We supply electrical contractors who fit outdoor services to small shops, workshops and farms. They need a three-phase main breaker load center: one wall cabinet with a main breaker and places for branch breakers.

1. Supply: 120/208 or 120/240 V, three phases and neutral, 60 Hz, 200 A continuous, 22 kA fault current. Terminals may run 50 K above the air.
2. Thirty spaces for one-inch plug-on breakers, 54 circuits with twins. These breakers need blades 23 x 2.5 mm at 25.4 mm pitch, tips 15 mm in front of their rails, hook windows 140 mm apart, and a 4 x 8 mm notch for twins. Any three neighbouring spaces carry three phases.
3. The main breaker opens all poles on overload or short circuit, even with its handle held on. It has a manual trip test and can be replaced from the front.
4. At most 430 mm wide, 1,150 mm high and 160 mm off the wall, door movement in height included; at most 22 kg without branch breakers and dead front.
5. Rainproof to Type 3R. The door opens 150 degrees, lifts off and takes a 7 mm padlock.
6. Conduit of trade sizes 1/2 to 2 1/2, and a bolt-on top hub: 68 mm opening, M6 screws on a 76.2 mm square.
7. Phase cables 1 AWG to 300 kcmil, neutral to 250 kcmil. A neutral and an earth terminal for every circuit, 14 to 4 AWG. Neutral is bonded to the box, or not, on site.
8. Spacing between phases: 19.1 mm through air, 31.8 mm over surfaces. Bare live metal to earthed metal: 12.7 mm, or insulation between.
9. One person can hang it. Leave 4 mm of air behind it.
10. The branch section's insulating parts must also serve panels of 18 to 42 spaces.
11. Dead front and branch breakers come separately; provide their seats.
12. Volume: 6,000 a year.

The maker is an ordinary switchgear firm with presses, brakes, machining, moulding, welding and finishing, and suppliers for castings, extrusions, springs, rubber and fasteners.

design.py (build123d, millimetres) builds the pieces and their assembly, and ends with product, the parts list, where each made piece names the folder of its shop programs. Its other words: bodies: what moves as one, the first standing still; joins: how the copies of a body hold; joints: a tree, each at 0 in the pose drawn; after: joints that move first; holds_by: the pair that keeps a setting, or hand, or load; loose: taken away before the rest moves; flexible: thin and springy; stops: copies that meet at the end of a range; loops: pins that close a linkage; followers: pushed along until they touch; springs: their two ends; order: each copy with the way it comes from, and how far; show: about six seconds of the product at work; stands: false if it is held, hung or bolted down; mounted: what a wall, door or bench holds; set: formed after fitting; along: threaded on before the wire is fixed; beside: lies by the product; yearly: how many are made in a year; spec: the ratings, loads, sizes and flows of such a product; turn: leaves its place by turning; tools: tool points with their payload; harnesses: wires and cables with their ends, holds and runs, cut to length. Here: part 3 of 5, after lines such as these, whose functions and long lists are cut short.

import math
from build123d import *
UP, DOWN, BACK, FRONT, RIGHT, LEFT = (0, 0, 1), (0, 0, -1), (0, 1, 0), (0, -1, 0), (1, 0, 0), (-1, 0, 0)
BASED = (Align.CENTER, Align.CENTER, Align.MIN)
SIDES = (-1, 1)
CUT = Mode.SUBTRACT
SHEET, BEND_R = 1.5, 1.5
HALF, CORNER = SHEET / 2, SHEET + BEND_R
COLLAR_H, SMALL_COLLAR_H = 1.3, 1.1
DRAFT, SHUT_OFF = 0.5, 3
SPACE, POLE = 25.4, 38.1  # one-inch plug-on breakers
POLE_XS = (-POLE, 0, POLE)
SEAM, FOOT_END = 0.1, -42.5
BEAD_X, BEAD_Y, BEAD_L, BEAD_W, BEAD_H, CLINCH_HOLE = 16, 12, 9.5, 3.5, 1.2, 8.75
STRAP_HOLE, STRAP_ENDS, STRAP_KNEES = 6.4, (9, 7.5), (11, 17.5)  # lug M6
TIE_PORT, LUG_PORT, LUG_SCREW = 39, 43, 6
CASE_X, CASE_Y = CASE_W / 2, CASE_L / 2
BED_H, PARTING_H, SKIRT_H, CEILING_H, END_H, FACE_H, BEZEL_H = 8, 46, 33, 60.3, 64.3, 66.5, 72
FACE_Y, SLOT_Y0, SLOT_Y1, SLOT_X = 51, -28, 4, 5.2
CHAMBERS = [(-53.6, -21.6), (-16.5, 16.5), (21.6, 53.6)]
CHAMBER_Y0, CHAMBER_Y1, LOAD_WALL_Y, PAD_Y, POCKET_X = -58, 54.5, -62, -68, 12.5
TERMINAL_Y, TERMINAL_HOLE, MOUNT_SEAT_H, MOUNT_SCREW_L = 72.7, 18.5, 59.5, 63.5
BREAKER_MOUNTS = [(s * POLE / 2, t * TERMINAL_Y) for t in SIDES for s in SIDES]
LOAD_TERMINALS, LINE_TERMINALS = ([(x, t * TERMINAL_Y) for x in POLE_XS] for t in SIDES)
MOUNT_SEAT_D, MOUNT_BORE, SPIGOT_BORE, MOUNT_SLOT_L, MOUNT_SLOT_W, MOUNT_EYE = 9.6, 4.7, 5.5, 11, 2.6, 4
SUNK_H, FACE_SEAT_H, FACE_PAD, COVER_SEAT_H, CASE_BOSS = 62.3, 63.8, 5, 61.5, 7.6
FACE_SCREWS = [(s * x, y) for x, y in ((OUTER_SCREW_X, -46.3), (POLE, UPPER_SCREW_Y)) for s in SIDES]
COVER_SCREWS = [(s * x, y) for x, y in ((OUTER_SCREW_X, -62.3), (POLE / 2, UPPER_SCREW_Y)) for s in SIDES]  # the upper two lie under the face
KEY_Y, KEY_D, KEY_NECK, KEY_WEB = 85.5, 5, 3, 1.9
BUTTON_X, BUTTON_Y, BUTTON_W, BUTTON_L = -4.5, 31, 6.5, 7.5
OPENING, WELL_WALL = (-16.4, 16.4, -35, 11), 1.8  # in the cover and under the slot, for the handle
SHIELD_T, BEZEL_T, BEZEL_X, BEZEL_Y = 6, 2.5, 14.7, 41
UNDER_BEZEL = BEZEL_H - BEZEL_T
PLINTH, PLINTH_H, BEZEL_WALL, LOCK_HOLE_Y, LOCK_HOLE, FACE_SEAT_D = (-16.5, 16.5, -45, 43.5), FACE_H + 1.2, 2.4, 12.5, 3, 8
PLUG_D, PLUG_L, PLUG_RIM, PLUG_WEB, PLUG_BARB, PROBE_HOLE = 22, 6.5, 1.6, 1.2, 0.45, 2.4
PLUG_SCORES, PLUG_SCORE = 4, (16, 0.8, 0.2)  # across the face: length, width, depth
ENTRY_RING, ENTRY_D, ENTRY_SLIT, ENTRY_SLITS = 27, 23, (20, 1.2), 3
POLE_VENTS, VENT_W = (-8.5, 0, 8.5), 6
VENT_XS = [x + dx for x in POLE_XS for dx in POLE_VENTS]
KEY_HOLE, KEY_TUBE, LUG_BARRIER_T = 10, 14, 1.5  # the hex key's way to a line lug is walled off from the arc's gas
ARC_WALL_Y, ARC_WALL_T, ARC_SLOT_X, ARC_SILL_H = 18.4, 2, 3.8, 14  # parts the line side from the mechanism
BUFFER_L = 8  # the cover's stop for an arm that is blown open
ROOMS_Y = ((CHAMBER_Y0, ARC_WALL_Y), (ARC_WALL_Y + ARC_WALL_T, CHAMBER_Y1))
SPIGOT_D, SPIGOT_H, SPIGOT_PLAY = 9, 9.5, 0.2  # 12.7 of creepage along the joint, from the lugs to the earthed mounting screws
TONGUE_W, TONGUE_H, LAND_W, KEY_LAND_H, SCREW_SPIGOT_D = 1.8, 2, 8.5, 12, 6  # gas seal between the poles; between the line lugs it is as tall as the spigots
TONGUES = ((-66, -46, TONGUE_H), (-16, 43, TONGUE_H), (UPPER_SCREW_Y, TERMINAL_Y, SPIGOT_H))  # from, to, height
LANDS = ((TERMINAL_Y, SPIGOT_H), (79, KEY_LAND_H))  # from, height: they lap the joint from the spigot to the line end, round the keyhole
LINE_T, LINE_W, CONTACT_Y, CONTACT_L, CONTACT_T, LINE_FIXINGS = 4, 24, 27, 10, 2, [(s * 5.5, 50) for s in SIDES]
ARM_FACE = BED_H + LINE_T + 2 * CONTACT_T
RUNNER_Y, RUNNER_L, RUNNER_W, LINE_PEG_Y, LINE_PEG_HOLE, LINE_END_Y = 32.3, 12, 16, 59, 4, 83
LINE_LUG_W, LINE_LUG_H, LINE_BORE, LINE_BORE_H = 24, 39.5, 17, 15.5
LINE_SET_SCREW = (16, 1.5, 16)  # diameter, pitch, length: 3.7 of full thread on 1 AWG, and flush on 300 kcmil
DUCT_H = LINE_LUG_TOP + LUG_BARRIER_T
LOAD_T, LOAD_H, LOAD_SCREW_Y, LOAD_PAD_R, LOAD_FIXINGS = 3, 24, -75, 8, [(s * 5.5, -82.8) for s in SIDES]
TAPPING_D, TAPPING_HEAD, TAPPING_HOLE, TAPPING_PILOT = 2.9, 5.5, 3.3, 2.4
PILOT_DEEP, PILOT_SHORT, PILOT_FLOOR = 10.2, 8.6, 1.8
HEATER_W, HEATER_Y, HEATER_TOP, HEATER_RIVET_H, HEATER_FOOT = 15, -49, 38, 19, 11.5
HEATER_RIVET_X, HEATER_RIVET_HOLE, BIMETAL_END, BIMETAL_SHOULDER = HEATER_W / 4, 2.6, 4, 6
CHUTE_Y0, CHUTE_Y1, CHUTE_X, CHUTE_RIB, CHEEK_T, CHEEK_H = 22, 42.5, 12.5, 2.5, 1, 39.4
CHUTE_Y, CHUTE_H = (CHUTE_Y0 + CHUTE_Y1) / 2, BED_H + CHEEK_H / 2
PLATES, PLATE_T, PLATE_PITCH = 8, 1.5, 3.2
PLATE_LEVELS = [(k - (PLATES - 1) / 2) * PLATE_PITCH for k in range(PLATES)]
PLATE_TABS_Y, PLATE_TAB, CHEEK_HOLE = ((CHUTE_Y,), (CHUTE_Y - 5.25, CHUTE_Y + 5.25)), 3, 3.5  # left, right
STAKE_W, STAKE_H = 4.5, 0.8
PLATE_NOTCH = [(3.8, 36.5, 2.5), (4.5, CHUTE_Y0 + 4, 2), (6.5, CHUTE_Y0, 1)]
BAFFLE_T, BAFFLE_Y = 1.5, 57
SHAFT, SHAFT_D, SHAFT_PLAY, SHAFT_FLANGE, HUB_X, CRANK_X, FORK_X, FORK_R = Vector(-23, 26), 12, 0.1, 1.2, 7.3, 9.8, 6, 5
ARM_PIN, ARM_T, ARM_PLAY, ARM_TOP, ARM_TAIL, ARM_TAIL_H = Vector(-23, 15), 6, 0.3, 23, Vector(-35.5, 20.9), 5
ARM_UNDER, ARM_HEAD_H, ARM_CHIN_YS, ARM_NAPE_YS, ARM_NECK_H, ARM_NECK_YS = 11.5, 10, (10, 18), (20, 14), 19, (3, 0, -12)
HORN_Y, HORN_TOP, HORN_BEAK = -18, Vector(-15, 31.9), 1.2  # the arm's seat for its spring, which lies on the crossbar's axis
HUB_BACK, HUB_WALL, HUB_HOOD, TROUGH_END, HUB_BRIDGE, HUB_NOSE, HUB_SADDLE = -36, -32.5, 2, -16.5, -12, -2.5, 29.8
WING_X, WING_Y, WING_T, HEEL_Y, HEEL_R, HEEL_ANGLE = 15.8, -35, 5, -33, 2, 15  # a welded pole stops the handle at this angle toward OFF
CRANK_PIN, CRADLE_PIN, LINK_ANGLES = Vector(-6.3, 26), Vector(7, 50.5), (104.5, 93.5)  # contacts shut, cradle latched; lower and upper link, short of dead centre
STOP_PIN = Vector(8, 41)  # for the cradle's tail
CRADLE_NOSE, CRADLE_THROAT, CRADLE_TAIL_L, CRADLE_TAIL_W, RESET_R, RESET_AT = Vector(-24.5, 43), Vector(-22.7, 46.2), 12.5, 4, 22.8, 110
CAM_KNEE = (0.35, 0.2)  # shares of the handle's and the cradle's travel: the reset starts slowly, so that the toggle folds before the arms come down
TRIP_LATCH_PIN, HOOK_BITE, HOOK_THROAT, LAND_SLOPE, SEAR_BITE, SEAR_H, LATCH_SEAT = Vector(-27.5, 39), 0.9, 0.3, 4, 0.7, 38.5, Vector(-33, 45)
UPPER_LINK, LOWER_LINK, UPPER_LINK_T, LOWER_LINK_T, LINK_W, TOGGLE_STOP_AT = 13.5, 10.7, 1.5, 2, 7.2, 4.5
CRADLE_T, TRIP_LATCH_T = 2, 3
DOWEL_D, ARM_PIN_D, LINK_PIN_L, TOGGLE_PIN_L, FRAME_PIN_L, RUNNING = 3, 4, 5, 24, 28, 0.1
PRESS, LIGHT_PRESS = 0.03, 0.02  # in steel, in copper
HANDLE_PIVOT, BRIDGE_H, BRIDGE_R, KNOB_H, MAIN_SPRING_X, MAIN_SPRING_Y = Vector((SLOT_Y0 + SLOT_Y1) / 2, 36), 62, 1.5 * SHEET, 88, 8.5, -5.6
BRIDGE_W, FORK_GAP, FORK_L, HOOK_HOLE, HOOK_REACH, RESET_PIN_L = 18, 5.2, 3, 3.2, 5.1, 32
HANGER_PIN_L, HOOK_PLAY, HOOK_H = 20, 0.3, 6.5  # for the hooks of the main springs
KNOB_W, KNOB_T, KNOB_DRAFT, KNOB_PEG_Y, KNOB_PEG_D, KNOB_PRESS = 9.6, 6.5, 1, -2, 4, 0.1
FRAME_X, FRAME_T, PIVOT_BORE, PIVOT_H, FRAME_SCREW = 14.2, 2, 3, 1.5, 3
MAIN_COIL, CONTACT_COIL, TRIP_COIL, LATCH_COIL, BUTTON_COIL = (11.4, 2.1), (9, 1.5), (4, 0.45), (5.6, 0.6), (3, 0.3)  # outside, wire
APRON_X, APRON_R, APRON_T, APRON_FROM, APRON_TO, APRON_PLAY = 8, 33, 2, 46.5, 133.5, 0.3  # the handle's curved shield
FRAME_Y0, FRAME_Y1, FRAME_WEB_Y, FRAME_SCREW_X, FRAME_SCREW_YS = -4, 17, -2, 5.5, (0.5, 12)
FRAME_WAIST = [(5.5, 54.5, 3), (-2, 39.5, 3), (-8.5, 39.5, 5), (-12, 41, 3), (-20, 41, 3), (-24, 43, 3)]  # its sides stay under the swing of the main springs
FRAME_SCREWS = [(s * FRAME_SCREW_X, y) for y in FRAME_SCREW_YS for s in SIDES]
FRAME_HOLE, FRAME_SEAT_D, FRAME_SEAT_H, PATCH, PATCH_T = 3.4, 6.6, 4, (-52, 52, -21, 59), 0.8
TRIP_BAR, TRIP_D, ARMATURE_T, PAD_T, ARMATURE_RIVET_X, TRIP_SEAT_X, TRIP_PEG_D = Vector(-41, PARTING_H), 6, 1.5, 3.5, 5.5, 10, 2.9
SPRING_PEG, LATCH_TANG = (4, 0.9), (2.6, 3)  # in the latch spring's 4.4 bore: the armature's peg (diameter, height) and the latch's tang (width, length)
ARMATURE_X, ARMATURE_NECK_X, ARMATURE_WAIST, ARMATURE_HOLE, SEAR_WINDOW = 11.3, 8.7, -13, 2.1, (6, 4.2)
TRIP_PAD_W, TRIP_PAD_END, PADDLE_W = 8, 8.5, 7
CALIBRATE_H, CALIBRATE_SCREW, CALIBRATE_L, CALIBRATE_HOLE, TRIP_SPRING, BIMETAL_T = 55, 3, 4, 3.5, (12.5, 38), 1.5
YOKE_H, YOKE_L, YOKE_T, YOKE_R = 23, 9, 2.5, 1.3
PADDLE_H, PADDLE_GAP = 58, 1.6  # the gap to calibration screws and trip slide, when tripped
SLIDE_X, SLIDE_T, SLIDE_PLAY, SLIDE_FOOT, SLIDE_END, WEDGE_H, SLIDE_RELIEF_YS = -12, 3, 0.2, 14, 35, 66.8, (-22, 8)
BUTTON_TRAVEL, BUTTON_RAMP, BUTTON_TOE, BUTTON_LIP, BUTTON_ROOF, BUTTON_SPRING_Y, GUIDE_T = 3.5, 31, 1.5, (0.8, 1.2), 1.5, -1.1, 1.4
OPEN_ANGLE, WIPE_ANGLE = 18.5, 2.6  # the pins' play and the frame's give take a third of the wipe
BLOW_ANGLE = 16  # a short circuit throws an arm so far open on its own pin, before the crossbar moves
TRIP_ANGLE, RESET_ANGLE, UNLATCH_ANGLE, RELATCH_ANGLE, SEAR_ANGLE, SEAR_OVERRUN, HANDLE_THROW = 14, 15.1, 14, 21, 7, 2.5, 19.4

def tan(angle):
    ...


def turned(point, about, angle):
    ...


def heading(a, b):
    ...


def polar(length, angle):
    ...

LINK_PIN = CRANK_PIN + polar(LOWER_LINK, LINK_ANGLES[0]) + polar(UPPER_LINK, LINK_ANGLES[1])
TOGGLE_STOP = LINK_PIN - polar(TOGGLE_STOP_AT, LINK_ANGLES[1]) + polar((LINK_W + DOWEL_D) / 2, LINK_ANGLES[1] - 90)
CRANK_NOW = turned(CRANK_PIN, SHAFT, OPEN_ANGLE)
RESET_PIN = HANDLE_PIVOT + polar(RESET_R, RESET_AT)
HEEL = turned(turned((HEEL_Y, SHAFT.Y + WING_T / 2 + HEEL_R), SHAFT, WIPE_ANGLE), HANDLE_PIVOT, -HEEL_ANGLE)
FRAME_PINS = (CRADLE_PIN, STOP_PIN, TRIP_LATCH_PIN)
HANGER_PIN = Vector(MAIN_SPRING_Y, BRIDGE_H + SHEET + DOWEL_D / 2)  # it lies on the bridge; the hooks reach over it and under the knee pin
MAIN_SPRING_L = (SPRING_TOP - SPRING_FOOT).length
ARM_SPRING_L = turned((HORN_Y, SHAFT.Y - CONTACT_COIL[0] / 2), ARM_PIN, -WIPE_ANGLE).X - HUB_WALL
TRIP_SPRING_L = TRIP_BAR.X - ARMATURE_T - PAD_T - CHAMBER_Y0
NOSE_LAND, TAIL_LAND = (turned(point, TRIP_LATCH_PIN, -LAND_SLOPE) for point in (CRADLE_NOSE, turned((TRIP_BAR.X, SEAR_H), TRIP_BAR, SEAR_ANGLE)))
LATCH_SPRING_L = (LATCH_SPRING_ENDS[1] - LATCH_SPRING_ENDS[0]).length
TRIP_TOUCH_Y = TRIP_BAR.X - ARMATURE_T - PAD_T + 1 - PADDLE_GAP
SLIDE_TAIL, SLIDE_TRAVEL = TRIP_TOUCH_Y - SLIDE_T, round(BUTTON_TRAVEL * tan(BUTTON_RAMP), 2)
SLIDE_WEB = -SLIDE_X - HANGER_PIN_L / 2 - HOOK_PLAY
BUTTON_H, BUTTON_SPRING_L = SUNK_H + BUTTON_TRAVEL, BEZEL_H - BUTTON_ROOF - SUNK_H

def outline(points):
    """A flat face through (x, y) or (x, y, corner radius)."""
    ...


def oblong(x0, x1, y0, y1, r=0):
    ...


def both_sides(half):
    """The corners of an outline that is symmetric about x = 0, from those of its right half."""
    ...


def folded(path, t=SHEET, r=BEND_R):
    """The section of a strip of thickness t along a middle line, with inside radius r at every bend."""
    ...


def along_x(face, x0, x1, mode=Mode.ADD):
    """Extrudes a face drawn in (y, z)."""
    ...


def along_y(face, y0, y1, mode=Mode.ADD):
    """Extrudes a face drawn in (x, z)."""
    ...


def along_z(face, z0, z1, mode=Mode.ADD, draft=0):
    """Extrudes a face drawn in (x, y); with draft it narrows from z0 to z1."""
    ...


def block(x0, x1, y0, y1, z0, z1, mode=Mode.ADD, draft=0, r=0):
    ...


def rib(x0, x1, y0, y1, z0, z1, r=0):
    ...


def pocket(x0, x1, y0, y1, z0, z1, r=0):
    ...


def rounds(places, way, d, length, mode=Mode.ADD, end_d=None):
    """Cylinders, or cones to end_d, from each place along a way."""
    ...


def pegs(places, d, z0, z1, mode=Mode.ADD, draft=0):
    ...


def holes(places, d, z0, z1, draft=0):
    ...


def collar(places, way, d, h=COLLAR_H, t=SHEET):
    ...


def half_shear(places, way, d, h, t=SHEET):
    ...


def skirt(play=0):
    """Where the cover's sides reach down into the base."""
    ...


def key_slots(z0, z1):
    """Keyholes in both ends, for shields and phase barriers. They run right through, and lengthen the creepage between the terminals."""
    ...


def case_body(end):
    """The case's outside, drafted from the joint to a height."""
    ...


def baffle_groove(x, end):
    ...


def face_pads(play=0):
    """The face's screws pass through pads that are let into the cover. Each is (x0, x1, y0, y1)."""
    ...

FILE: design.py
def cover_moulding():
    groove, overrun = (SLIDE_X - SLIDE_PLAY, SLIDE_X + SLIDE_T + SLIDE_PLAY), SLIDE_TRAVEL + 2 * SLIDE_PLAY
    blown = [turned((y, ARM_FACE + ARM_HEAD_H), ARM_PIN, BLOW_ANGLE) for y in (ARC_WALL_Y, CHUTE_Y1)]
    with BuildPart() as cover:
        add(case_body(END_H))
        for s in SIDES:
            with BuildPart():
                along_x(skirt(), s * CHAMBERS[2][1], s * CASE_X)
                block(s * CHAMBERS[2][1], s * CASE_X, -FACE_Y, FACE_Y, PARTING_H, SKIRT_H, Mode.INTERSECT, DRAFT)
        for (x0, x1), x in zip(CHAMBERS, POLE_XS):
            for y0, y1 in ROOMS_Y:
                pocket(x0, x1, y0, y1, PARTING_H, CEILING_H, 1)
            pocket(x - POCKET_X + 2.5, x + POCKET_X - 2.5, 3 - CASE_Y, LOAD_WALL_Y, PARTING_H, CEILING_H, 1)
            pocket(x - POCKET_X, x + POCKET_X, CHAMBER_Y1 - 2, CASE_Y + 1, PARTING_H, CEILING_H)
            baffle_groove(x, CEILING_H)
            rib(x - HEATER_W / 2, x + HEATER_W / 2, LOAD_WALL_Y + 0.5, CHAMBER_Y0, PARTING_H, HEATER_TOP + 0.3)
            # Ribs hold the arc chute down. Its gas leaves over the line lug's barrier, away from the operator
            for edge, s in ((x0, -1), (x1, 1)):
                rib(x + s * (CHUTE_X - 0.5), edge + s, CHUTE_Y - CHUTE_RIB / 2, CHUTE_Y + CHUTE_RIB / 2, CEILING_H, BED_H + CHEEK_H + SEAM)
            # A buffer closes the slot over each arm, and takes the blow when a short circuit throws the arm open
            with BuildPart():
                rib(x - ARC_SLOT_X + 0.2, x + ARC_SLOT_X - 0.2, ARC_WALL_Y, ARC_WALL_Y + BUFFER_L, CEILING_H, SKIRT_H)
                along_x(outline([*map(corner, blown), (blown[1].X, CEILING_H), (blown[0].X, CEILING_H)]), x - ARC_SLOT_X, x + ARC_SLOT_X, Mode.INTERSECT)
        # Tubes cross the gas ducts, and hold the line lugs down on the base
        pegs(LINE_TERMINALS, KEY_TUBE, CEILING_H, DUCT_H, draft=DRAFT)
        holes(LINE_TERMINALS, KEY_HOLE + 2 * PLUG_BARB + 0.3, DUCT_H, CEILING_H, DRAFT)
        holes(LINE_TERMINALS, KEY_HOLE, CEILING_H, END_H)
        # Opening for the handle, groove for the trip slide and pocket for its button
        block(*OPENING, CEILING_H, END_H, CUT, -DRAFT, 1)
        for end, z0, z1 in ((SLIDE_END, SUNK_H, END_H), (TRIP_TOUCH_Y, CEILING_H, SUNK_H)):
            block(*groove, SLIDE_TAIL, end + overrun, z0, z1, CUT)
        block(SLIDE_X, 0, BUTTON_Y - BUTTON_L / 2 - SLIDE_PLAY, SLIDE_END + overrun, SUNK_H, END_H, CUT)
        for pad in face_pads(SLIDE_PLAY):
            block(*pad, SUNK_H, END_H, CUT)
        pegs(COVER_SCREWS[2:], CASE_BOSS + 2, CEILING_H, PARTING_H, draft=DRAFT)
        holes(COVER_SCREWS[2:], SCREW_SPIGOT_D + 2 * SPIGOT_PLAY, PARTING_H, PARTING_H + SPIGOT_H + SPIGOT_PLAY, DRAFT)
        pegs(FACE_SCREWS, CASE_BOSS, CEILING_H + 1, SUNK_H - 10.5, draft=DRAFT)
        holes(FACE_SCREWS, TAPPING_PILOT, SUNK_H, SUNK_H - PILOT_SHORT)
        holes(COVER_SCREWS, TAPPING_HOLE + 0.3, PARTING_H, COVER_SEAT_H, DRAFT)
        holes(COVER_SCREWS, TAPPING_HEAD + 0.5, END_H, COVER_SEAT_H, DRAFT)
        holes(LOAD_TERMINALS, TERMINAL_HOLE, CEILING_H, END_H)
        holes(BREAKER_MOUNTS, MOUNT_SEAT_D, END_H, MOUNT_SEAT_H, DRAFT)
        holes(BREAKER_MOUNTS, MOUNT_BORE, PARTING_H, MOUNT_SEAT_H, DRAFT)
        holes(BREAKER_MOUNTS, SPIGOT_D + 2 * SPIGOT_PLAY, PARTING_H, PARTING_H + SPIGOT_H + SPIGOT_PLAY, DRAFT)
        for x, y in BREAKER_MOUNTS:
            t = math.copysign(1, y)
            pocket(x - MOUNT_SLOT_W / 2, x + MOUNT_SLOT_W / 2, y, y - t * MOUNT_SLOT_L, END_H, MOUNT_SEAT_H)
            holes([(x, y - t * MOUNT_SLOT_L)], MOUNT_EYE, END_H, MOUNT_SEAT_H, DRAFT)
        key_slots(END_H, PARTING_H)
        # Tongues close the crossbar's bearings, and grooves take the partitions
        for s in SIDES:
            rib(s * (CHAMBERS[1][1] + 0.2), s * (CHAMBERS[2][0] - 0.2), SHAFT.X - SHAFT_D / 2, SHAFT.X + SHAFT_D / 2, PARTING_H, SHAFT.Y + SHAFT_D / 2 + SHAFT_PLAY)
            for y0, y1, h in TONGUES:
                pocket(s * (POLE - TONGUE_W - 0.4) / 2, s * (POLE + TONGUE_W + 0.4) / 2, y0 - 0.3, y1 + 0.3, PARTING_H, PARTING_H + h + 0.2)
            recess = LAND_W + 2 * SPIGOT_PLAY
            for y, h in LANDS:
                pocket(s * (POLE - recess) / 2, s * (POLE + recess) / 2, y - SPIGOT_PLAY, CASE_Y + 1, PARTING_H, PARTING_H + h + SPIGOT_PLAY)
        rounds([(-POLE, TRIP_BAR.X, TRIP_BAR.Y)], RIGHT, TRIP_D + 0.3, 2 * POLE, CUT)
    return cover.part


def make_breaker_cover():
    """A key reaches each calibration screw through the load end"""
    with BuildPart() as cover:
        add(cover_moulding())
        rounds([(x, -CASE_Y, CALIBRATE_H) for x in POLE_XS], BACK, CALIBRATE_HOLE, CASE_Y + CHAMBER_Y0 + 1, CUT)
    return cover.part


def make_breaker_face():
    """The screwed-on front plate. Its hollow bezel stops the handle and houses the push-to-trip button."""
    x, y, lips = BUTTON_W / 2 + SLIDE_PLAY, BUTTON_L / 2 + SLIDE_PLAY, BUTTON_H + BUTTON_LIP[1]
    guide = (SLIDE_X + SLIDE_T + SLIDE_PLAY, BUTTON_X + x + GUIDE_T, BUTTON_Y - y - GUIDE_T)
    deep = BEZEL_H - END_H
    lean, inset = deep * tan(HANDLE_THROW - KNOB_DRAFT), deep * tan(2 * DRAFT)
    with BuildPart() as face:
        block(-CASE_X + 0.2, CASE_X - 0.2, -FACE_Y, FACE_Y, END_H, FACE_H, draft=1, r=1)
        block(*PLINTH, FACE_H, PLINTH_H, draft=20, r=3.5)
        block(-BEZEL_X, BEZEL_X, -BEZEL_Y, BEZEL_Y, PLINTH_H, BEZEL_H, draft=6, r=2.5)
        fillet(face.edges().filter_by(lambda e: abs(e.center().X) < BEZEL_X + 0.1 and abs(e.center().Y) < BEZEL_Y + 0.1 and e.bounding_box().size.Z < 0.01), 0.8)
        for pad in face_pads():
            rib(*pad, END_H, SUNK_H, 1)
        # Room for the handle arm, and a collar that guides the button all round
        pocket(-BEZEL_X, BEZEL_X, -BEZEL_Y, BEZEL_Y, END_H, END_H + 1, 2.5)
        pocket(BEZEL_WALL - BEZEL_X, BEZEL_X - BEZEL_WALL, BEZEL_WALL - BEZEL_Y, BEZEL_Y - BEZEL_WALL, END_H + 1, UNDER_BEZEL, 1)
        fillet(face.edges(Select.LAST).group_by(Axis.Z)[-1], 0.5)
        rib(*guide, BUTTON_Y + y + GUIDE_T, UNDER_BEZEL, lips)
        rib(*guide, BUTTON_Y - y, UNDER_BEZEL, END_H)
        for end in (lips, BEZEL_H):
            block(BUTTON_X - x, BUTTON_X + x, BUTTON_Y - y, BUTTON_Y + y, UNDER_BEZEL, end, CUT, -DRAFT)
        # The slot's walls reach down to the handle's shield, which shuts it against the arc's gas
        rib(-SLOT_X - WELL_WALL, SLOT_X + WELL_WALL, SLOT_Y0 - WELL_WALL, SLOT_Y1 + WELL_WALL, UNDER_BEZEL, END_H)
        rounds([(-APRON_X, HANDLE_PIVOT.X, HANDLE_PIVOT.Y)], RIGHT, 2 * (APRON_R + APRON_PLAY), 2 * APRON_X, CUT)
        loft([Pos(0, 0, z) * oblong(dx - SLOT_X, SLOT_X - dx, SLOT_Y0 + dy, SLOT_Y1 - dy).face() for z, dx, dy in ((BEZEL_H, 0, 0), (END_H, inset, lean))],
             ruled=True, mode=CUT)
        holes([(s * SLOT_X, LOCK_HOLE_Y) for s in SIDES], LOCK_HOLE, BEZEL_H, UNDER_BEZEL)  # for a handle lock
        holes(FACE_SCREWS, TAPPING_HOLE, SUNK_H, FACE_SEAT_H)
        holes(FACE_SCREWS, FACE_SEAT_D, FACE_H, FACE_SEAT_H, DRAFT)
    return face.part


def button_ramp(h):
    """Where the ramp of the push-to-trip button lies at a height, from the button's middle."""
    return BUTTON_TOE + (h - BUTTON_H) * tan(BUTTON_RAMP)


def make_trip_button():
    """Its foot lies on z = 0. Two lips keep it under the bezel, and a ramp under its head drives the trip slide"""
    top, (lip, lip_h) = BEZEL_H - BUTTON_H, BUTTON_LIP
    toe, heel = button_ramp(BUTTON_H), button_ramp(BEZEL_H)
    with BuildPart() as button:
        block(-BUTTON_W / 2 - lip, BUTTON_W / 2 + lip, -BUTTON_L / 2, BUTTON_L / 2, 0, lip_h)
        rib(-BUTTON_W / 2, BUTTON_W / 2, -BUTTON_L / 2, BUTTON_L / 2, lip_h, top, 0.5)
        along_x(outline([(toe, 0), (heel, 0), (heel, top)]), -BUTTON_W, BUTTON_W, CUT)
        holes([(0, BUTTON_SPRING_Y)], BUTTON_COIL[0] + 0.3, 0, top - BUTTON_ROOF, DRAFT)
    return button.part


def make_trip_slide():
    """Drawn in the breaker's (Y, Z). Its wedge lies under the button, it bridges the handle arm, and its hook draws the trip bar,
    whose spring brings it back"""
    under, over, rear, riser = END_H + 1, END_H + 1 + SLIDE_T, END_H - SLIDE_PLAY, 4 - BEZEL_Y
    shape = [(SLIDE_TAIL, PADDLE_H - 2.5, 0.5), (TRIP_TOUCH_Y, PADDLE_H - 2.5, 0.5), (TRIP_TOUCH_Y, SUNK_H, 0.5), (riser + SLIDE_T, SUNK_H, 1), (riser + SLIDE_T, under, 1),
             (SLIDE_FOOT, under, 1), (SLIDE_FOOT, SUNK_H, 1), (SLIDE_END, SUNK_H), (SLIDE_END, over, 0.5), (riser, over, 1), (riser, rear, 1), (SLIDE_TAIL, rear)]
    toe, crest = (BUTTON_Y + button_ramp(h) for h in (END_H, WEDGE_H))
    with BuildPart() as slide:
        along_z(outline(shape), 0, SLIDE_T)
        along_z(outline([(toe, SUNK_H), (SLIDE_END, SUNK_H), (SLIDE_END, WEDGE_H), (crest, WEDGE_H), (toe, END_H)]), SLIDE_T, BUTTON_X + BUTTON_W / 2 - SLIDE_X, draft=DRAFT)
        # Its side is relieved for the hanger pin and a spring's hook
        block(*SLIDE_RELIEF_YS, END_H, over + 1, SLIDE_WEB, SLIDE_T, CUT, -30)
    return slide.part


def make_screw_patch():
    """Clamped between breaker and box, it insulates the screws of the frame and of the line straps"""
    x0, x1, y0, y1 = PATCH
    with BuildPart() as patch:
        block(x0 + 0.5, x1 - 0.5, y0 + 0.5, y1 - 0.5, 0, PATCH_T, r=3)
    return patch.part


def make_lug_plug():
    """Its flange lies on z = 0, and its bead snaps in under the cover; the small hole takes a test probe."""
    r, rim, probe, catch = KEY_HOLE / 2, PLUG_D / 2, PROBE_HOLE / 2, CEILING_H - END_H - SEAM
    barb = [(r + PLUG_BARB, catch - 0.7), (r + PLUG_BARB, catch - 0.3), (r, catch)]
    skirt_side = [(probe, -0.8), (r - 1.5, -0.8), (r - 1.4, -PLUG_L), (r - 0.5, -PLUG_L), *barb, (r, 0)]
    flange = [(rim, 0), (rim, PLUG_RIM, PLUG_RIM / 2), (rim - 1.5, PLUG_RIM), (rim - 2, PLUG_WEB), (probe, PLUG_WEB)]
    with BuildPart() as plug:
        revolve(Plane.XZ * outline(skirt_side + flange), Axis.Z)
        with Locations((0, 0, PLUG_WEB)), PolarLocations(0, PLUG_SCORES, angular_range=180):
            Box(*PLUG_SCORE, align=(Align.CENTER, Align.CENTER, Align.MAX), mode=CUT)
    return plug.part


def make_line_shield():
    """It lies on the breaker's line end at z = 0, with the breaker's depth along -y."""
    entry = -(BED_H + LINE_T + LINE_BORE_H)
    with BuildPart() as shield:
        rib(-CASE_X, CASE_X, -END_H, 0, 0, SHIELD_T, 1.5)
        # A rib parts each gas duct from its cable
        for x0, x1 in CHAMBERS:
            for y0, y1 in ((2 - END_H, -DUCT_H), (2 - DUCT_H, -2)):
                pocket(x0 - 1.3, x1 + 1.3, y0, y1, 0, SHIELD_T - 2, 1)
        # Slit diaphragms close round the cables
        entries = [(x, entry) for x in POLE_XS]
        pegs(entries, ENTRY_RING, SHIELD_T, SHIELD_T + 1)
        holes(entries, ENTRY_D, SHIELD_T + 1, SHIELD_T - 1)
        with BuildSketch():
            with Locations(*entries):
                with PolarLocations(0, ENTRY_SLITS):
                    SlotOverall(*ENTRY_SLIT)
        extrude(amount=SHIELD_T, mode=CUT)
        for x in VENT_XS:
            block(x - VENT_W / 2, x + VENT_W / 2, -CEILING_H - 0.5, -DUCT_H - 0.5, SHIELD_T - 2, SHIELD_T, CUT, r=1)
        # Beaded keys are pushed down the keyholes, grip in the cover, and part the poles over the case's whole depth
        depth, land = KEY_Y - CASE_Y, PARTING_H + KEY_LAND_H
        for s in SIDES:
            block((s * POLE - KEY_WEB) / 2, (s * POLE + KEY_WEB) / 2, 1 - END_H, 0, depth, 0)
            rounds([(s * POLE / 2, 1 - END_H, depth)], BACK, KEY_D + 0.1, END_H - land - 1)
            rounds([(s * POLE / 2, -land, depth)], BACK, KEY_D - 0.1, land, end_d=KEY_D - 0.1 - 2 * land * tan(DRAFT))
    return shield.part


# ---------------------------------------------------------------- main breaker: current path
def line_lug_section():
    return oblong(-LINE_LUG_W / 2, LINE_LUG_W / 2, 0, LINE_LUG_H, 1)


def make_line_lug():
    half = LINE_LUG_W / 2
    with BuildPart() as lug:
        along_y(line_lug_section(), -half, half)
        rounds([(0, -half, LINE_BORE_H)], BACK, LINE_BORE, LINE_LUG_W, CUT)  # 1 AWG to 300 kcmil
        holes([(0, 0)], LINE_SET_SCREW[0], LINE_LUG_H, LINE_BORE_H)
        holes([(0, 0)], LUG_SCREW, 0, LINE_BORE_H)
    return lug.part


def make_line_strap():
    with BuildPart() as strap:
        block(-LINE_W / 2, LINE_W / 2, CONTACT_Y - CONTACT_L / 2 - 1, LINE_END_Y, 0, LINE_T, r=2)
        holes(LINE_FIXINGS, TAPPING_HOLE, 0, LINE_T)
        holes([(0, LINE_PEG_Y)], LINE_PEG_HOLE, 0, LINE_T)
        holes([(0, TERMINAL_Y)], STRAP_HOLE, 0, LINE_T)
    return strap.part


def make_contact():
    with BuildPart() as contact:
        Box(ARM_T, CONTACT_L, CONTACT_T, align=BASED)
        chamfer(contact.edges().group_by(Axis.Z)[-1], 0.3)
    return contact.part


def make_arc_runner():
    """It leads the arc's root off the fixed contact and under the plates."""
    with BuildPart() as runner:
        along_z(outline(both_sides([(ARM_T / 2, 0, 1), (RUNNER_W / 2, RUNNER_L / 2, 2), (RUNNER_W / 2, RUNNER_L, 2)])), 0, PLATE_T)
    return runner.part


def about(pivot, points):
    return [(x - pivot.X, y - pivot.Y, *r) for x, y, *r in points]


def make_contact_arm():
    """A blade on edge, about its pin. The spring pushes on its horn, under a beak; with the contacts open its tail rests on the hub.
    Its neck lies behind the braids' welds, and clears the crank pin when the arm is blown open."""
    tip, crown, seat = CONTACT_Y + CONTACT_L / 2 + 1, ARM_FACE + ARM_HEAD_H, SHAFT.Y + CONTACT_COIL[0] / 2 + ARM_PLAY
    hip, (shoulder, neck, root) = ARM_PIN.Y - FORK_R, ARM_NECK_YS
    belly = [(ARM_TAIL.X, ARM_TAIL.Y - ARM_TAIL_H, 1.5), (ARM_PIN.X - FORK_R, hip, 4), (ARM_PIN.X + FORK_R, hip, 4), (root, ARM_UNDER, 4),
             (ARM_CHIN_YS[0], ARM_UNDER, 4), (ARM_CHIN_YS[1], ARM_FACE, 4), (tip, ARM_FACE, 1)]
    back = [(tip, crown, 4), (ARM_NAPE_YS[0], crown, 4), (ARM_NAPE_YS[1], ARM_TOP, 4), (shoulder, ARM_TOP, 2), (neck, ARM_NECK_H, 2), (root, ARM_NECK_H, 2)]
    horn = [corner(HORN_TOP, 3), (HORN_Y - HORN_BEAK, HORN_TOP.Y, 0.3), (HORN_Y, seat, 1), (HORN_Y, ARM_TAIL.Y, 0.6), corner(ARM_TAIL, 1)]
    with BuildPart() as arm:
        along_z(outline(about(ARM_PIN, belly + back + horn)), -ARM_T / 2, ARM_T / 2)
        holes([(0, 0)], ARM_PIN_D - LIGHT_PRESS, -ARM_T / 2, ARM_T / 2)
    return arm.part


def tapping_seats(places, way, depth):
    """Holes for countersunk tapping screws, whose heads lie at the places."""
    rounds(places, way, TAPPING_HOLE, depth, CUT)
    rounds(places, way, TAPPING_HEAD, (TAPPING_HEAD - TAPPING_D) / 2, CUT, TAPPING_D)


def make_load_terminal():
    """Terminal pad, heater loop and foot in one strip. The pad's round corners keep the phases apart at the open end of the case."""
    half = LOAD_T / 2
    path = [(LOAD_SCREW_Y, LOAD_H - half), (HEATER_Y - 4.5 * LOAD_T, LOAD_H - half), (HEATER_Y - 4.5 * LOAD_T, HEATER_TOP - half),
            (HEATER_Y - half, HEATER_TOP - half), (HEATER_Y - half, BED_H + half), (HEATER_Y + HEATER_FOOT, BED_H + half)]
    with BuildPart() as terminal:
        along_x(folded(path, LOAD_T, LOAD_T), -HEATER_W / 2, HEATER_W / 2)
        along_z(outline(both_sides([(LINE_W / 2, -CASE_Y + 0.5, LOAD_PAD_R), (LINE_W / 2, PAD_Y, 1.5)])), LOAD_H - LOAD_T, LOAD_H)
        holes([(0, LOAD_SCREW_Y)], CLINCH_HOLE, LOAD_H - LOAD_T, LOAD_H)
        tapping_seats([(x, y, LOAD_H) for x, y in LOAD_FIXINGS], DOWN, LOAD_T)
        rounds([(s * HEATER_RIVET_X, HEATER_Y, HEATER_RIVET_H) for s in SIDES], FRONT, HEATER_RIVET_HOLE, LOAD_T, CUT)
    return terminal.part


def make_bimetal():
    """Its rivets lie on y = 0. The screw in its tip sets the trip current."""
    screw = CALIBRATE_H - HEATER_RIVET_H
    with BuildPart() as strip:
        along_z(outline(both_sides([(HEATER_W / 2, -BIMETAL_END, 1), (HEATER_W / 2, BIMETAL_SHOULDER), (BIMETAL_END, screw + BIMETAL_END, 1.5)])), 0, BIMETAL_T)
        collar([(0, screw, 0)], UP, CALIBRATE_SCREW, SMALL_COLLAR_H, BIMETAL_T)
        holes([(s * HEATER_RIVET_X, 0) for s in SIDES], HEATER_RIVET_HOLE, 0, BIMETAL_T)
    return strip.part


def make_magnet_yoke():
    """A U round the heater, whose back lies on y = 0. Its poles stop the armature."""
    pole = turned((TRIP_BAR.X - ARMATURE_T, YOKE_H), TRIP_BAR, -SEAR_OVERRUN).X
    x, reach = HEATER_W / 2 + YOKE_R + YOKE_T / 2, pole - HEATER_Y + LOAD_T
    with BuildPart() as yoke:
        along_z(folded(both_sides([(x, reach), (x, -YOKE_T / 2)]), YOKE_T, YOKE_R), 0, YOKE_L)
    return yoke.part


def make_armature(stock=0):
    """It hangs from the trip bar's axis. In the centre pole the trip latch rests on the sill of its window, which is ground by `stock`."""
    sill, (width, height) = SEAR_H - TRIP_BAR.Y, SEAR_WINDOW
    side = [(ARMATURE_X, YOKE_H - TRIP_BAR.Y, 1), (ARMATURE_X, ARMATURE_WAIST - 1, 1), (ARMATURE_NECK_X, ARMATURE_WAIST + 1, 1), (ARMATURE_NECK_X, TRIP_PAD_W / 2, 1)]
    with BuildPart() as plate:
        along_z(outline(both_sides(side)), 0, ARMATURE_T)
        block(-width / 2, width / 2, sill + stock, sill + height, 0, ARMATURE_T, CUT, r=0.8)
        holes([(s * ARMATURE_RIVET_X, 0) for s in SIDES], ARMATURE_HOLE, 0, ARMATURE_T)
        half_shear([(0, 0, ARMATURE_T)], DOWN, *SPRING_PEG, ARMATURE_T)
    return plate.part


def make_arc_plate(staked=True):
    """Its tabs are spread outside the cheeks. Every other plate lies upside down, so that they are staggered."""
    outside = CHUTE_X + CHEEK_T
    width = STAKE_W if staked else PLATE_TAB
    with BuildPart() as plate:
        along_z(outline(both_sides([*PLATE_NOTCH, (CHUTE_X, CHUTE_Y0, 0.8), (CHUTE_X, CHUTE_Y1, 0.8)])), -PLATE_T / 2, PLATE_T / 2)
        for s, tabs in zip(SIDES, PLATE_TABS_Y):
            for y in tabs:
                for x0, x1, w in ((CHUTE_X, outside, PLATE_TAB), (outside, outside + STAKE_W * STAKE_H / width, width)):
                    block(s * x0, s * x1, y - w / 2, y + w / 2, -PLATE_T / 2, PLATE_T / 2)
    return plate.part


def make_chute_cheek():
    """Its holes take the plates' tabs. The right cheek of a chute stands upside down."""
    with BuildPart() as cheek:
        block(CHUTE_Y0, CHUTE_Y1, -CHEEK_H / 2, CHEEK_H / 2, 0, CHEEK_T, r=1)
        holes([(y, level) for k, level in enumerate(PLATE_LEVELS) for y in PLATE_TABS_Y[k % 2]], CHEEK_HOLE, 0, CHEEK_T)
    return cheek.part


def make_vent_baffle():
    """It shields the line lug from the arc, and lets the gas into the duct above it."""
    foot = BED_H + LINE_T
    with BuildPart() as baffle:
        block(-POCKET_X - 1.6, POCKET_X + 1.6, 0, CEILING_H - foot - 0.2, 0, BAFFLE_T, r=0.5)
        for x in POLE_VENTS:
            block(x - VENT_W / 2, x + VENT_W / 2, DUCT_H - foot, CEILING_H, 0, BAFFLE_T, CUT, r=1)
    return baffle.part


def make_lug_barrier():
    """The floor of a gas duct. It lies on the line lug, from the baffle to the line shield."""
    with BuildPart() as barrier:
        block(0.2 - POCKET_X, POCKET_X - 0.2, BAFFLE_Y + BAFFLE_T + SEAM, CASE_Y - SEAM, 0, LUG_BARRIER_T, r=0.5)
        holes([(0, TERMINAL_Y)], KEY_HOLE, 0, LUG_BARRIER_T)
    return barrier.part

# ---------------------------------------------------------------- main breaker: mechanism
# Pins, journals, latch lands, reset cam and the button's ramp are greased at assembly (synthetic, with MoS2, -40 to 150 C).
def parted(side, x):
    """A side view in the breaker's (Y, Z), extruded to both sides of x = 0 with draft away from the crossbar's parting plane."""
    with BuildPart(mode=Mode.PRIVATE) as blank:
        for s in SIDES:
            rib(-x, x, -2 * SHAFT_D, 2 * SHAFT_D, 0, s * 2 * SHAFT_D)
        along_x(outline(about(SHAFT, side)), -x - 1, x + 1, Mode.INTERSECT)
    add(blank.part)


def crossbar_moulding():
    """About its axis, with the contacts shut. Each hub carries an arm in a fork, and its spring in a trough, under a hood.
    The centre hub is wider at the crank pin, and has two wings for the heels of the handle arm."""
    r, flange, slot, trough = SHAFT_D / 2, CHAMBERS[2][0] + 0.5, ARM_T / 2 + ARM_PLAY, CONTACT_COIL[0] / 2 + ARM_PLAY
    top, under = SHAFT.Y + r + 0.3, turned(ARM_TAIL + (1, 0), ARM_PIN, -WIPE_ANGLE).Y + 0.01
    seat, horn, window = HUB_WALL - SHAFT.X, TROUGH_END - SHAFT.X, HUB_BRIDGE - SHAFT.X
    nose = [(HUB_BRIDGE, under, 4), (HUB_NOSE - 0.1, 2 * SHAFT.Y - HUB_SADDLE, 3), (HUB_NOSE, SHAFT.Y), (HUB_NOSE - 0.1, HUB_SADDLE, 3), (HORN_Y + 2, HUB_SADDLE, 2), (HORN_Y - 2, top, 2)]
    body = [*nose, (HUB_BACK + 0.1, top, 2), (HUB_BACK, SHAFT.Y), (HUB_BACK + 0.1, under, 0.5)]
    fork = [(ARM_PIN.X - FORK_R - 1.5, SHAFT.Y), (ARM_PIN.X - FORK_R, ARM_PIN.Y - FORK_R, 4.5), (ARM_PIN.X + FORK_R, ARM_PIN.Y - FORK_R, 4.5), (HUB_BRIDGE - 1, SHAFT.Y)]
    wing = [(SHAFT.X, SHAFT.Y + WING_T / 2), (WING_Y + 0.1, SHAFT.Y + WING_T / 2, 0.5), (WING_Y, SHAFT.Y), (WING_Y + 0.1, SHAFT.Y - WING_T / 2, 1.5), (SHAFT.X, under + 0.5)]
    with BuildPart() as hub:
        parted(body, HUB_X)
        parted(fork, FORK_X + 0.1)
    with BuildPart() as bar:
        # Two flanges locate the shaft and shield its bearings
        revolve(outline(both_sides([(POLE - FORK_X, 0), (POLE - FORK_X, r), (flange + 2.2, r), (flange + 2, r + SHAFT_FLANGE), (flange + 0.1, r + SHAFT_FLANGE), (flange, r)])), Axis.X)
        with Locations(*[(x, 0) for x in POLE_XS]):
            add(hub.part)
        parted(body, CRANK_X)
        parted(wing, WING_X)
        for x in POLE_XS:
            block(x - slot, x + slot, seat, 2 * SHAFT_D, 0, -2 * SHAFT_D, CUT, -DRAFT)
            block(x - slot, x + slot, seat + HUB_HOOD, window, 0, SHAFT_D, CUT, -DRAFT)
            block(x - trough, x + trough, seat, horn, 0, SHAFT_D, CUT, -DRAFT)
            rounds([(x, seat, 0)], BACK, 2 * trough, horn - seat, CUT)
            block(x - ARM_T / 2, x + ARM_T / 2, seat - 1, seat + HUB_HOOD, trough, top - SHAFT.Y, draft=SHUT_OFF)
        rounds([(-CRANK_X, CRANK_PIN.X - SHAFT.X, 0)], RIGHT, DOWEL_D, 2 * CRANK_X, CUT)  # the crank pin is moulded in
    return bar.part


def make_crossbar():
    pin = ARM_PIN - SHAFT
    with BuildPart() as bar:
        add(crossbar_moulding())
        rounds([(x - HUB_X, pin.X, pin.Y) for x in POLE_XS], RIGHT, ARM_PIN_D + RUNNING, 2 * HUB_X, CUT)
    return bar.part


def make_mechanism_frame():
    """A U whose sides reach over the crossbar, stop its crank pin when it opens, and leave room under it for the braids."""
    x, low = FRAME_X - FRAME_T / 2, BED_H + FRAME_T / 2
    latch, cradle, pivot, rim = TRIP_LATCH_PIN, CRADLE_PIN, HANDLE_PIVOT, 4
    stop, lobe = CRANK_NOW.Y + DOWEL_D / 2, pivot.Y - rim - 1
    side = [(FRAME_Y0, BED_H), (FRAME_Y1, BED_H), (FRAME_Y1, 25, 3), (cradle.X + 4.5, cradle.Y + rim, 3),
            *FRAME_WAIST, (latch.X - rim, latch.Y + rim, 3), (latch.X - rim, stop, 3),
            (pivot.X - rim, stop, 1), (pivot.X - rim / 2, lobe, 2), (pivot.X + 1.5, lobe, 1.5), (CRANK_NOW.X - 1.2, stop, 1), (FRAME_WEB_Y, stop, 2), (FRAME_Y0, BED_H + 3 * FRAME_T, 2)]
    with BuildPart() as frame:
        along_y(folded(both_sides([(x, CEILING_H), (x, low)]), FRAME_T, FRAME_T), latch.X - rim, FRAME_Y1)
        along_x(outline(side), -FRAME_X, FRAME_X, Mode.INTERSECT)
        rounds([(-FRAME_X, p.X, p.Y) for p in FRAME_PINS], RIGHT, DOWEL_D - PRESS, 2 * FRAME_X, CUT)
        for s in SIDES:
            collar([(s * (FRAME_X - FRAME_T), pivot.X, pivot.Y)], (s, 0, 0), PIVOT_BORE, PIVOT_H, FRAME_T)
        holes(FRAME_SCREWS, FRAME_SCREW, BED_H, BED_H + FRAME_T)
    return frame.part


def reset_cam():
    """The cradle's back, along which the reset pin slides as the handle goes fully down: its foot, its knee and its tip."""
    start, knee, end = (turned(turned(RESET_PIN, HANDLE_PIVOT, handle * HANDLE_THROW), CRADLE_PIN, TRIP_ANGLE - cradle * RESET_ANGLE)
                        for handle, cradle in ((0, 0), CAM_KNEE, (1, 1)))
    slow, fast = (knee - start).normalized(), (end - knee).normalized()
    beside = lambda a, b: (a + b).rotate(Axis.Z, 90) * (DOWEL_D / 2 / (1 + a.dot(b)))
    return start - slow * 3 + beside(slow, slow), knee + beside(slow, fast), end + fast * 1.2 + beside(fast, fast)


def corner(point, radius=0):
    return point.X, point.Y, radius


def make_cradle(stock=0):
    """About its pin, latched. It carries the link pin and the toggle's stop pin. The flank under its nose is an arc about the pin,
    which keeps the trip latch aside until the reset. stock: what is left for grinding on its nose."""
    pivot, nose, throat, link, toggle, rim = CRADLE_PIN, CRADLE_NOSE, CRADLE_THROAT, LINK_PIN, TOGGLE_STOP, 3.7
    toe, (foot, knee, horn) = turned(nose, pivot, RESET_ANGLE), reset_cam()
    slant = heading(pivot, STOP_PIN) + math.degrees(math.asin(DOWEL_D / 2 / (STOP_PIN - pivot).length)) + TRIP_ANGLE
    tip, width = pivot + polar(CRADLE_TAIL_L, slant), polar(CRADLE_TAIL_W, slant + 90)
    back = [(pivot.X + 1.8, pivot.Y + rim, 3.5), (link.X - 1.3, link.Y + rim, 3.6), corner(foot, 3), corner(knee, 1.4), corner(horn, 0.6), corner(horn - (1.6, 1.2), 0.6),
            corner(knee - (4, 0.9), 3)]
    leg = [corner(throat, 1.5), (throat.X, nose.Y + stock, 0.4), (nose.X - 1, nose.Y + stock), (nose.X - 1, toe.Y), corner(toe + (1.8, 0), 0.8), (toe.X + 2.8, toggle.Y - rim, 2)]
    belly = [(toggle.X - 5, toggle.Y - rim, 2), (toggle.X + 2, toggle.Y - 2.8, 2), (toggle.X + 4, pivot.Y - rim, 2), corner(pivot + polar(rim / math.sin(math.radians(-slant)), slant), 1),
             corner(tip, 0.5), corner(tip + width, 1.5)]
    with BuildSketch() as blank:
        add(outline(about(pivot, back + leg + belly)))
        with BuildSketch(mode=CUT):
            add(oblong(nose.X - pivot.X - 2, toe.X - pivot.X + 1, toe.Y - pivot.Y - 1, nose.Y - pivot.Y + 1))
            Circle((nose - pivot).length, mode=CUT)
    with BuildPart() as cradle:
        along_z(blank.sketch, -CRADLE_T / 2, CRADLE_T / 2)
        holes(about(pivot, [(pin.X, pin.Y) for pin in (pivot, link)]), DOWEL_D + RUNNING, -CRADLE_T / 2, CRADLE_T / 2)
        holes(about(pivot, [(toggle.X, toggle.Y)]), DOWEL_D - PRESS, -CRADLE_T / 2, CRADLE_T / 2)
    return cradle.part


def make_trip_latch(stock=0):
    """About its pin, with its two lands level; in use they slope toward release. The cradle's nose lifts its hook 3.3 beside the pin and 3.8 above it,
    so that it opens up to a friction of 0.55, and its tail presses on the armature with a quarter of that force.
    stock: what is left for grinding under hook and tail."""
    pin, rim, out = TRIP_LATCH_PIN, 3.5, UNLATCH_ANGLE + LAND_SLOPE
    (nose, face, _), (edge, sill, _) = NOSE_LAND, TAIL_LAND
    tripped = lambda point, r=0: corner(turned(point, pin, -out), r)
    tang, reach, shoulder = LATCH_TANG[0] / 2, LATCH_TANG[1], LATCH_COIL[0] / 2
    seat = [tripped(LATCH_SEAT + step, r) for step, r in (((0, -shoulder - 0.5), 0.5), ((0, -tang), 0), ((-reach, 0.3 - tang), 0.8), ((-reach, tang - 0.3), 0.8),
                                                          ((0, tang), 0), ((0, shoulder), 0), ((1, shoulder), 0.5), ((3, 0.8), 2))]
    hook = [(nose + HOOK_BITE, face + 2.2, 1), (nose + HOOK_BITE, face - stock), (nose - HOOK_THROAT, face - stock)]
    tail = [(nose - HOOK_THROAT, pin.Y - rim, 2.5), (pin.X - 4, pin.Y - rim, 3), (edge + 1.5, sill - 1.3, 1), (edge + 1, sill - stock), (edge - SEAR_BITE, sill - stock),
            tripped((TRIP_BAR.X, SEAR_H - 0.5))]
    with BuildPart() as latch:
        along_z(outline(about(pin, seat + hook + tail)), -TRIP_LATCH_T / 2, TRIP_LATCH_T / 2)
        holes([(0, 0)], DOWEL_D + RUNNING, -TRIP_LATCH_T / 2, TRIP_LATCH_T / 2)
    return latch.part


def link(length, t, bore):
    with BuildPart() as plate:
        with BuildSketch():
            SlotCenterPoint((length / 2, 0), (0, 0), LINK_W)
        extrude(amount=t / 2, both=True)
        holes([(0, 0), (length, 0)], bore, -t / 2, t / 2)
    return plate.part


def make_upper_link():
    """Link pin and knee pin are pressed into the pair, so that the knee pin hardly turns in the hooks of the main springs."""
    return link(UPPER_LINK, UPPER_LINK_T, DOWEL_D - PRESS)


def make_lower_link():
    """It runs on knee pin and crank pin, between the hub and the frame's side."""
    return link(LOWER_LINK, LOWER_LINK_T, DOWEL_D + RUNNING)


def make_handle_arm():
    """A U about its pivot. Each main spring is drawn up past the edge of its bridge and over the hanger pin, and the hook's tip drops into the hole behind;
    they pull its forks onto the frame's collars. Toward OFF its heels press on the crossbar's wings, unless the contacts have opened."""
    x, top, half = FRAME_X + 0.2 + HALF, BRIDGE_H + SHEET - HANDLE_PIVOT.Y, BRIDGE_W / 2
    hook, reset, heel, jaw = MAIN_SPRING_Y - HANDLE_PIVOT.X, RESET_PIN - HANDLE_PIVOT, HEEL - HANDLE_PIVOT, FORK_GAP / 2
    arch = turned(SHAFT, HANDLE_PIVOT, -HANDLE_THROW).Y - HANDLE_PIVOT.Y + SHAFT_D / 2 + 1
    side = [(half, top + 1), (-half, top + 1), (-half, top - SHEET - BRIDGE_R), (reset.X - 4, top - SHEET - BRIDGE_R, 2), (reset.X - 4, arch + 9, 4), (heel.X - HEEL_R, arch + 4, 3),
            corner(heel - (HEEL_R, HEEL_R), HEEL_R), (heel.X + 1, heel.Y - HEEL_R, HEEL_R), (heel.X + 4.5, arch, 3), (-10, arch, 3),
            (-6, -FORK_L, 1), (-jaw, -FORK_L), (-jaw, 0), (jaw, 0), (jaw, -FORK_L), (6, -FORK_L, 1), (half, reset.Y)]
    with BuildPart() as arm:
        along_y(folded(both_sides([(x, -FORK_L), (x, top - HALF)]), r=BRIDGE_R), heel.X - 2 * HEEL_R, BRIDGE_W)
        along_x(outline(side), -x - HALF, x + HALF, Mode.INTERSECT)
        rounds([(-x - HALF, 0, 0)], RIGHT, FORK_GAP, 2 * x + SHEET, CUT)
        rounds([(-x - HALF, reset.X, reset.Y)], RIGHT, DOWEL_D - PRESS, 2 * x + SHEET, CUT)
        holes([(s * MAIN_SPRING_X, hook - HOOK_REACH) for s in SIDES], HOOK_HOLE, top - SHEET, top)
        holes([(0, KNOB_PEG_Y)], KNOB_PEG_D, top - SHEET, top)
    return arm.part


def make_handle():
    """About the handle arm's pivot: knob, curved shield, and a groove that sits on the bridge, relieved over the springs' hooks.
    Its peg is pressed into the bridge. The hanger pin is moulded in, and the springs on its ends pull it onto the bridge."""
    seat, tip, half = BRIDGE_H + SHEET - HANDLE_PIVOT.Y, KNOB_H - HANDLE_PIVOT.Y, BRIDGE_W / 2
    pin, relief = HANGER_PIN - HANDLE_PIVOT, HOOK_REACH + HOOK_HOLE / 2
    with BuildPart() as handle:
        revolve(Plane.XY.rotated((APRON_FROM, 0, 0)) * oblong(-APRON_X, APRON_X, APRON_R - APRON_T, APRON_R), Axis.X, APRON_TO - APRON_FROM)
        rib(0.3 - APRON_X, APRON_X - 0.3, -half - 2, half + 2, APRON_R - APRON_T + 0.05, seat - SHEET)
        block(-APRON_X, APRON_X, -half - RUNNING, half + RUNNING, seat - SHEET, seat, CUT)
        for s in SIDES:
            pocket(s * (MAIN_SPRING_X - MAIN_COIL[1] / 2 - HOOK_PLAY), s * (APRON_X + 1), pin.X - relief, pin.X + relief, seat - SHEET, APRON_R + 1)
        block(-APRON_X, APRON_X, pin.X - DOWEL_D / 3, pin.X + DOWEL_D / 3, seat, pin.Y, CUT, SHUT_OFF)
        rounds([(-APRON_X, pin.X, pin.Y)], RIGHT, DOWEL_D, 2 * APRON_X, CUT)
        block(-KNOB_W / 2, KNOB_W / 2, -KNOB_T / 2, KNOB_T / 2, APRON_R - APRON_T, tip, draft=KNOB_DRAFT, r=1)
        fillet(handle.edges().group_by(Axis.Z)[-1], 0.5)
        pegs([(0, KNOB_PEG_Y)], KNOB_PEG_D + KNOB_PRESS, seat, seat - SHEET)
        pegs([(0, KNOB_PEG_Y)], KNOB_PEG_D + KNOB_PRESS, seat - SHEET, seat - SHEET - 1, draft=20)
    return handle.part


def make_trip_bar():
    """About its axis. Its z is the breaker's -Y and its y the breaker's Z."""
    back, middle, outer = ARMATURE_T + PAD_T, CHAMBERS[1][1] - 0.5, CHAMBERS[2][0] + 0.4
    with BuildPart() as bar:
        rounds([(-POLE, 0, 0)], RIGHT, TRIP_D, 2 * POLE)
        for x, (x0, x1) in zip(POLE_XS, ((-POLE - TRIP_PAD_END, -outer), (-middle, middle), (outer, POLE + TRIP_PAD_END))):
            rib(x0, x1, -TRIP_PAD_W / 2, TRIP_PAD_W / 2, 0, back)
            block(x - TRIP_SEAT_X, x + TRIP_SEAT_X, -5, 5, ARMATURE_T, -TRIP_D, CUT, -2 * DRAFT)
        # A paddle for each bimetal, and one for the trip slide
        for x0, x1 in (*((x - PADDLE_W / 2, x + PADDLE_W / 2) for x in POLE_XS), (SLIDE_X - 2, SLIDE_X + SLIDE_T + 1)):
            rib(x0, x1, 0, PADDLE_H - TRIP_BAR.Y, ARMATURE_T, back - 1, 1)
        rib(TRIP_SPRING[0] - 2.5, TRIP_SPRING[0] + 3, TRIP_SPRING[1] - 3 - TRIP_BAR.Y, 0, 0, back)
        pegs([(TRIP_SPRING[0], TRIP_SPRING[1] - TRIP_BAR.Y)], TRIP_PEG_D, back, back + 3, draft=5)
        holes([(x + s * ARMATURE_RIVET_X, 0) for x in POLE_XS for s in SIDES], ARMATURE_HOLE + 0.1, ARMATURE_T, back, DRAFT)
    return bar.part


def coil_spring(outer, wire, length):
    """The room that a coil takes, without its turns and hooks"""
    with BuildPart() as spring:
        Cylinder(outer / 2, length, align=BASED)
        Cylinder(outer / 2 - wire, length, align=BASED, mode=CUT)
    return spring.part


def make_main_spring():
    """At both ends only the room of a hook is left"""
    outer, wire = MAIN_COIL
    with BuildPart() as spring:
        add(coil_spring(outer, wire, MAIN_SPRING_L))
        for s in SIDES:
            for z in (0, MAIN_SPRING_L - HOOK_H):
                block(-outer, outer, s * wire / 2, s * outer, z, z + HOOK_H, CUT)
    return spring.part


def make_contact_spring():
    return coil_spring(*CONTACT_COIL, ARM_SPRING_L)


def make_trip_spring():
    return coil_spring(*TRIP_COIL, TRIP_SPRING_L)


def make_latch_spring():
    return coil_spring(*LATCH_COIL, LATCH_SPRING_L)


def make_button_spring():
    return coil_spring(*BUTTON_COIL, BUTTON_SPRING_L)


# ---------------------------------------------------------------- standard parts
def hex_socket(across, top, depth):
    with BuildSketch(Plane.XY.offset(top)) as socket:
        RegularPolygon(across / 2, 6, major_radius=False)
    extrude(socket.sketch, amount=-depth, mode=CUT)


def shank(d, length, pointed=False):
    tip, taper = (0.1 * d, 0.8 * d) if pointed else (d / 2 - min(0.12 * d, 0.6), min(0.12 * d, 0.6))
    return [(0, -length), (tip, -length), (d / 2, taper - length)]
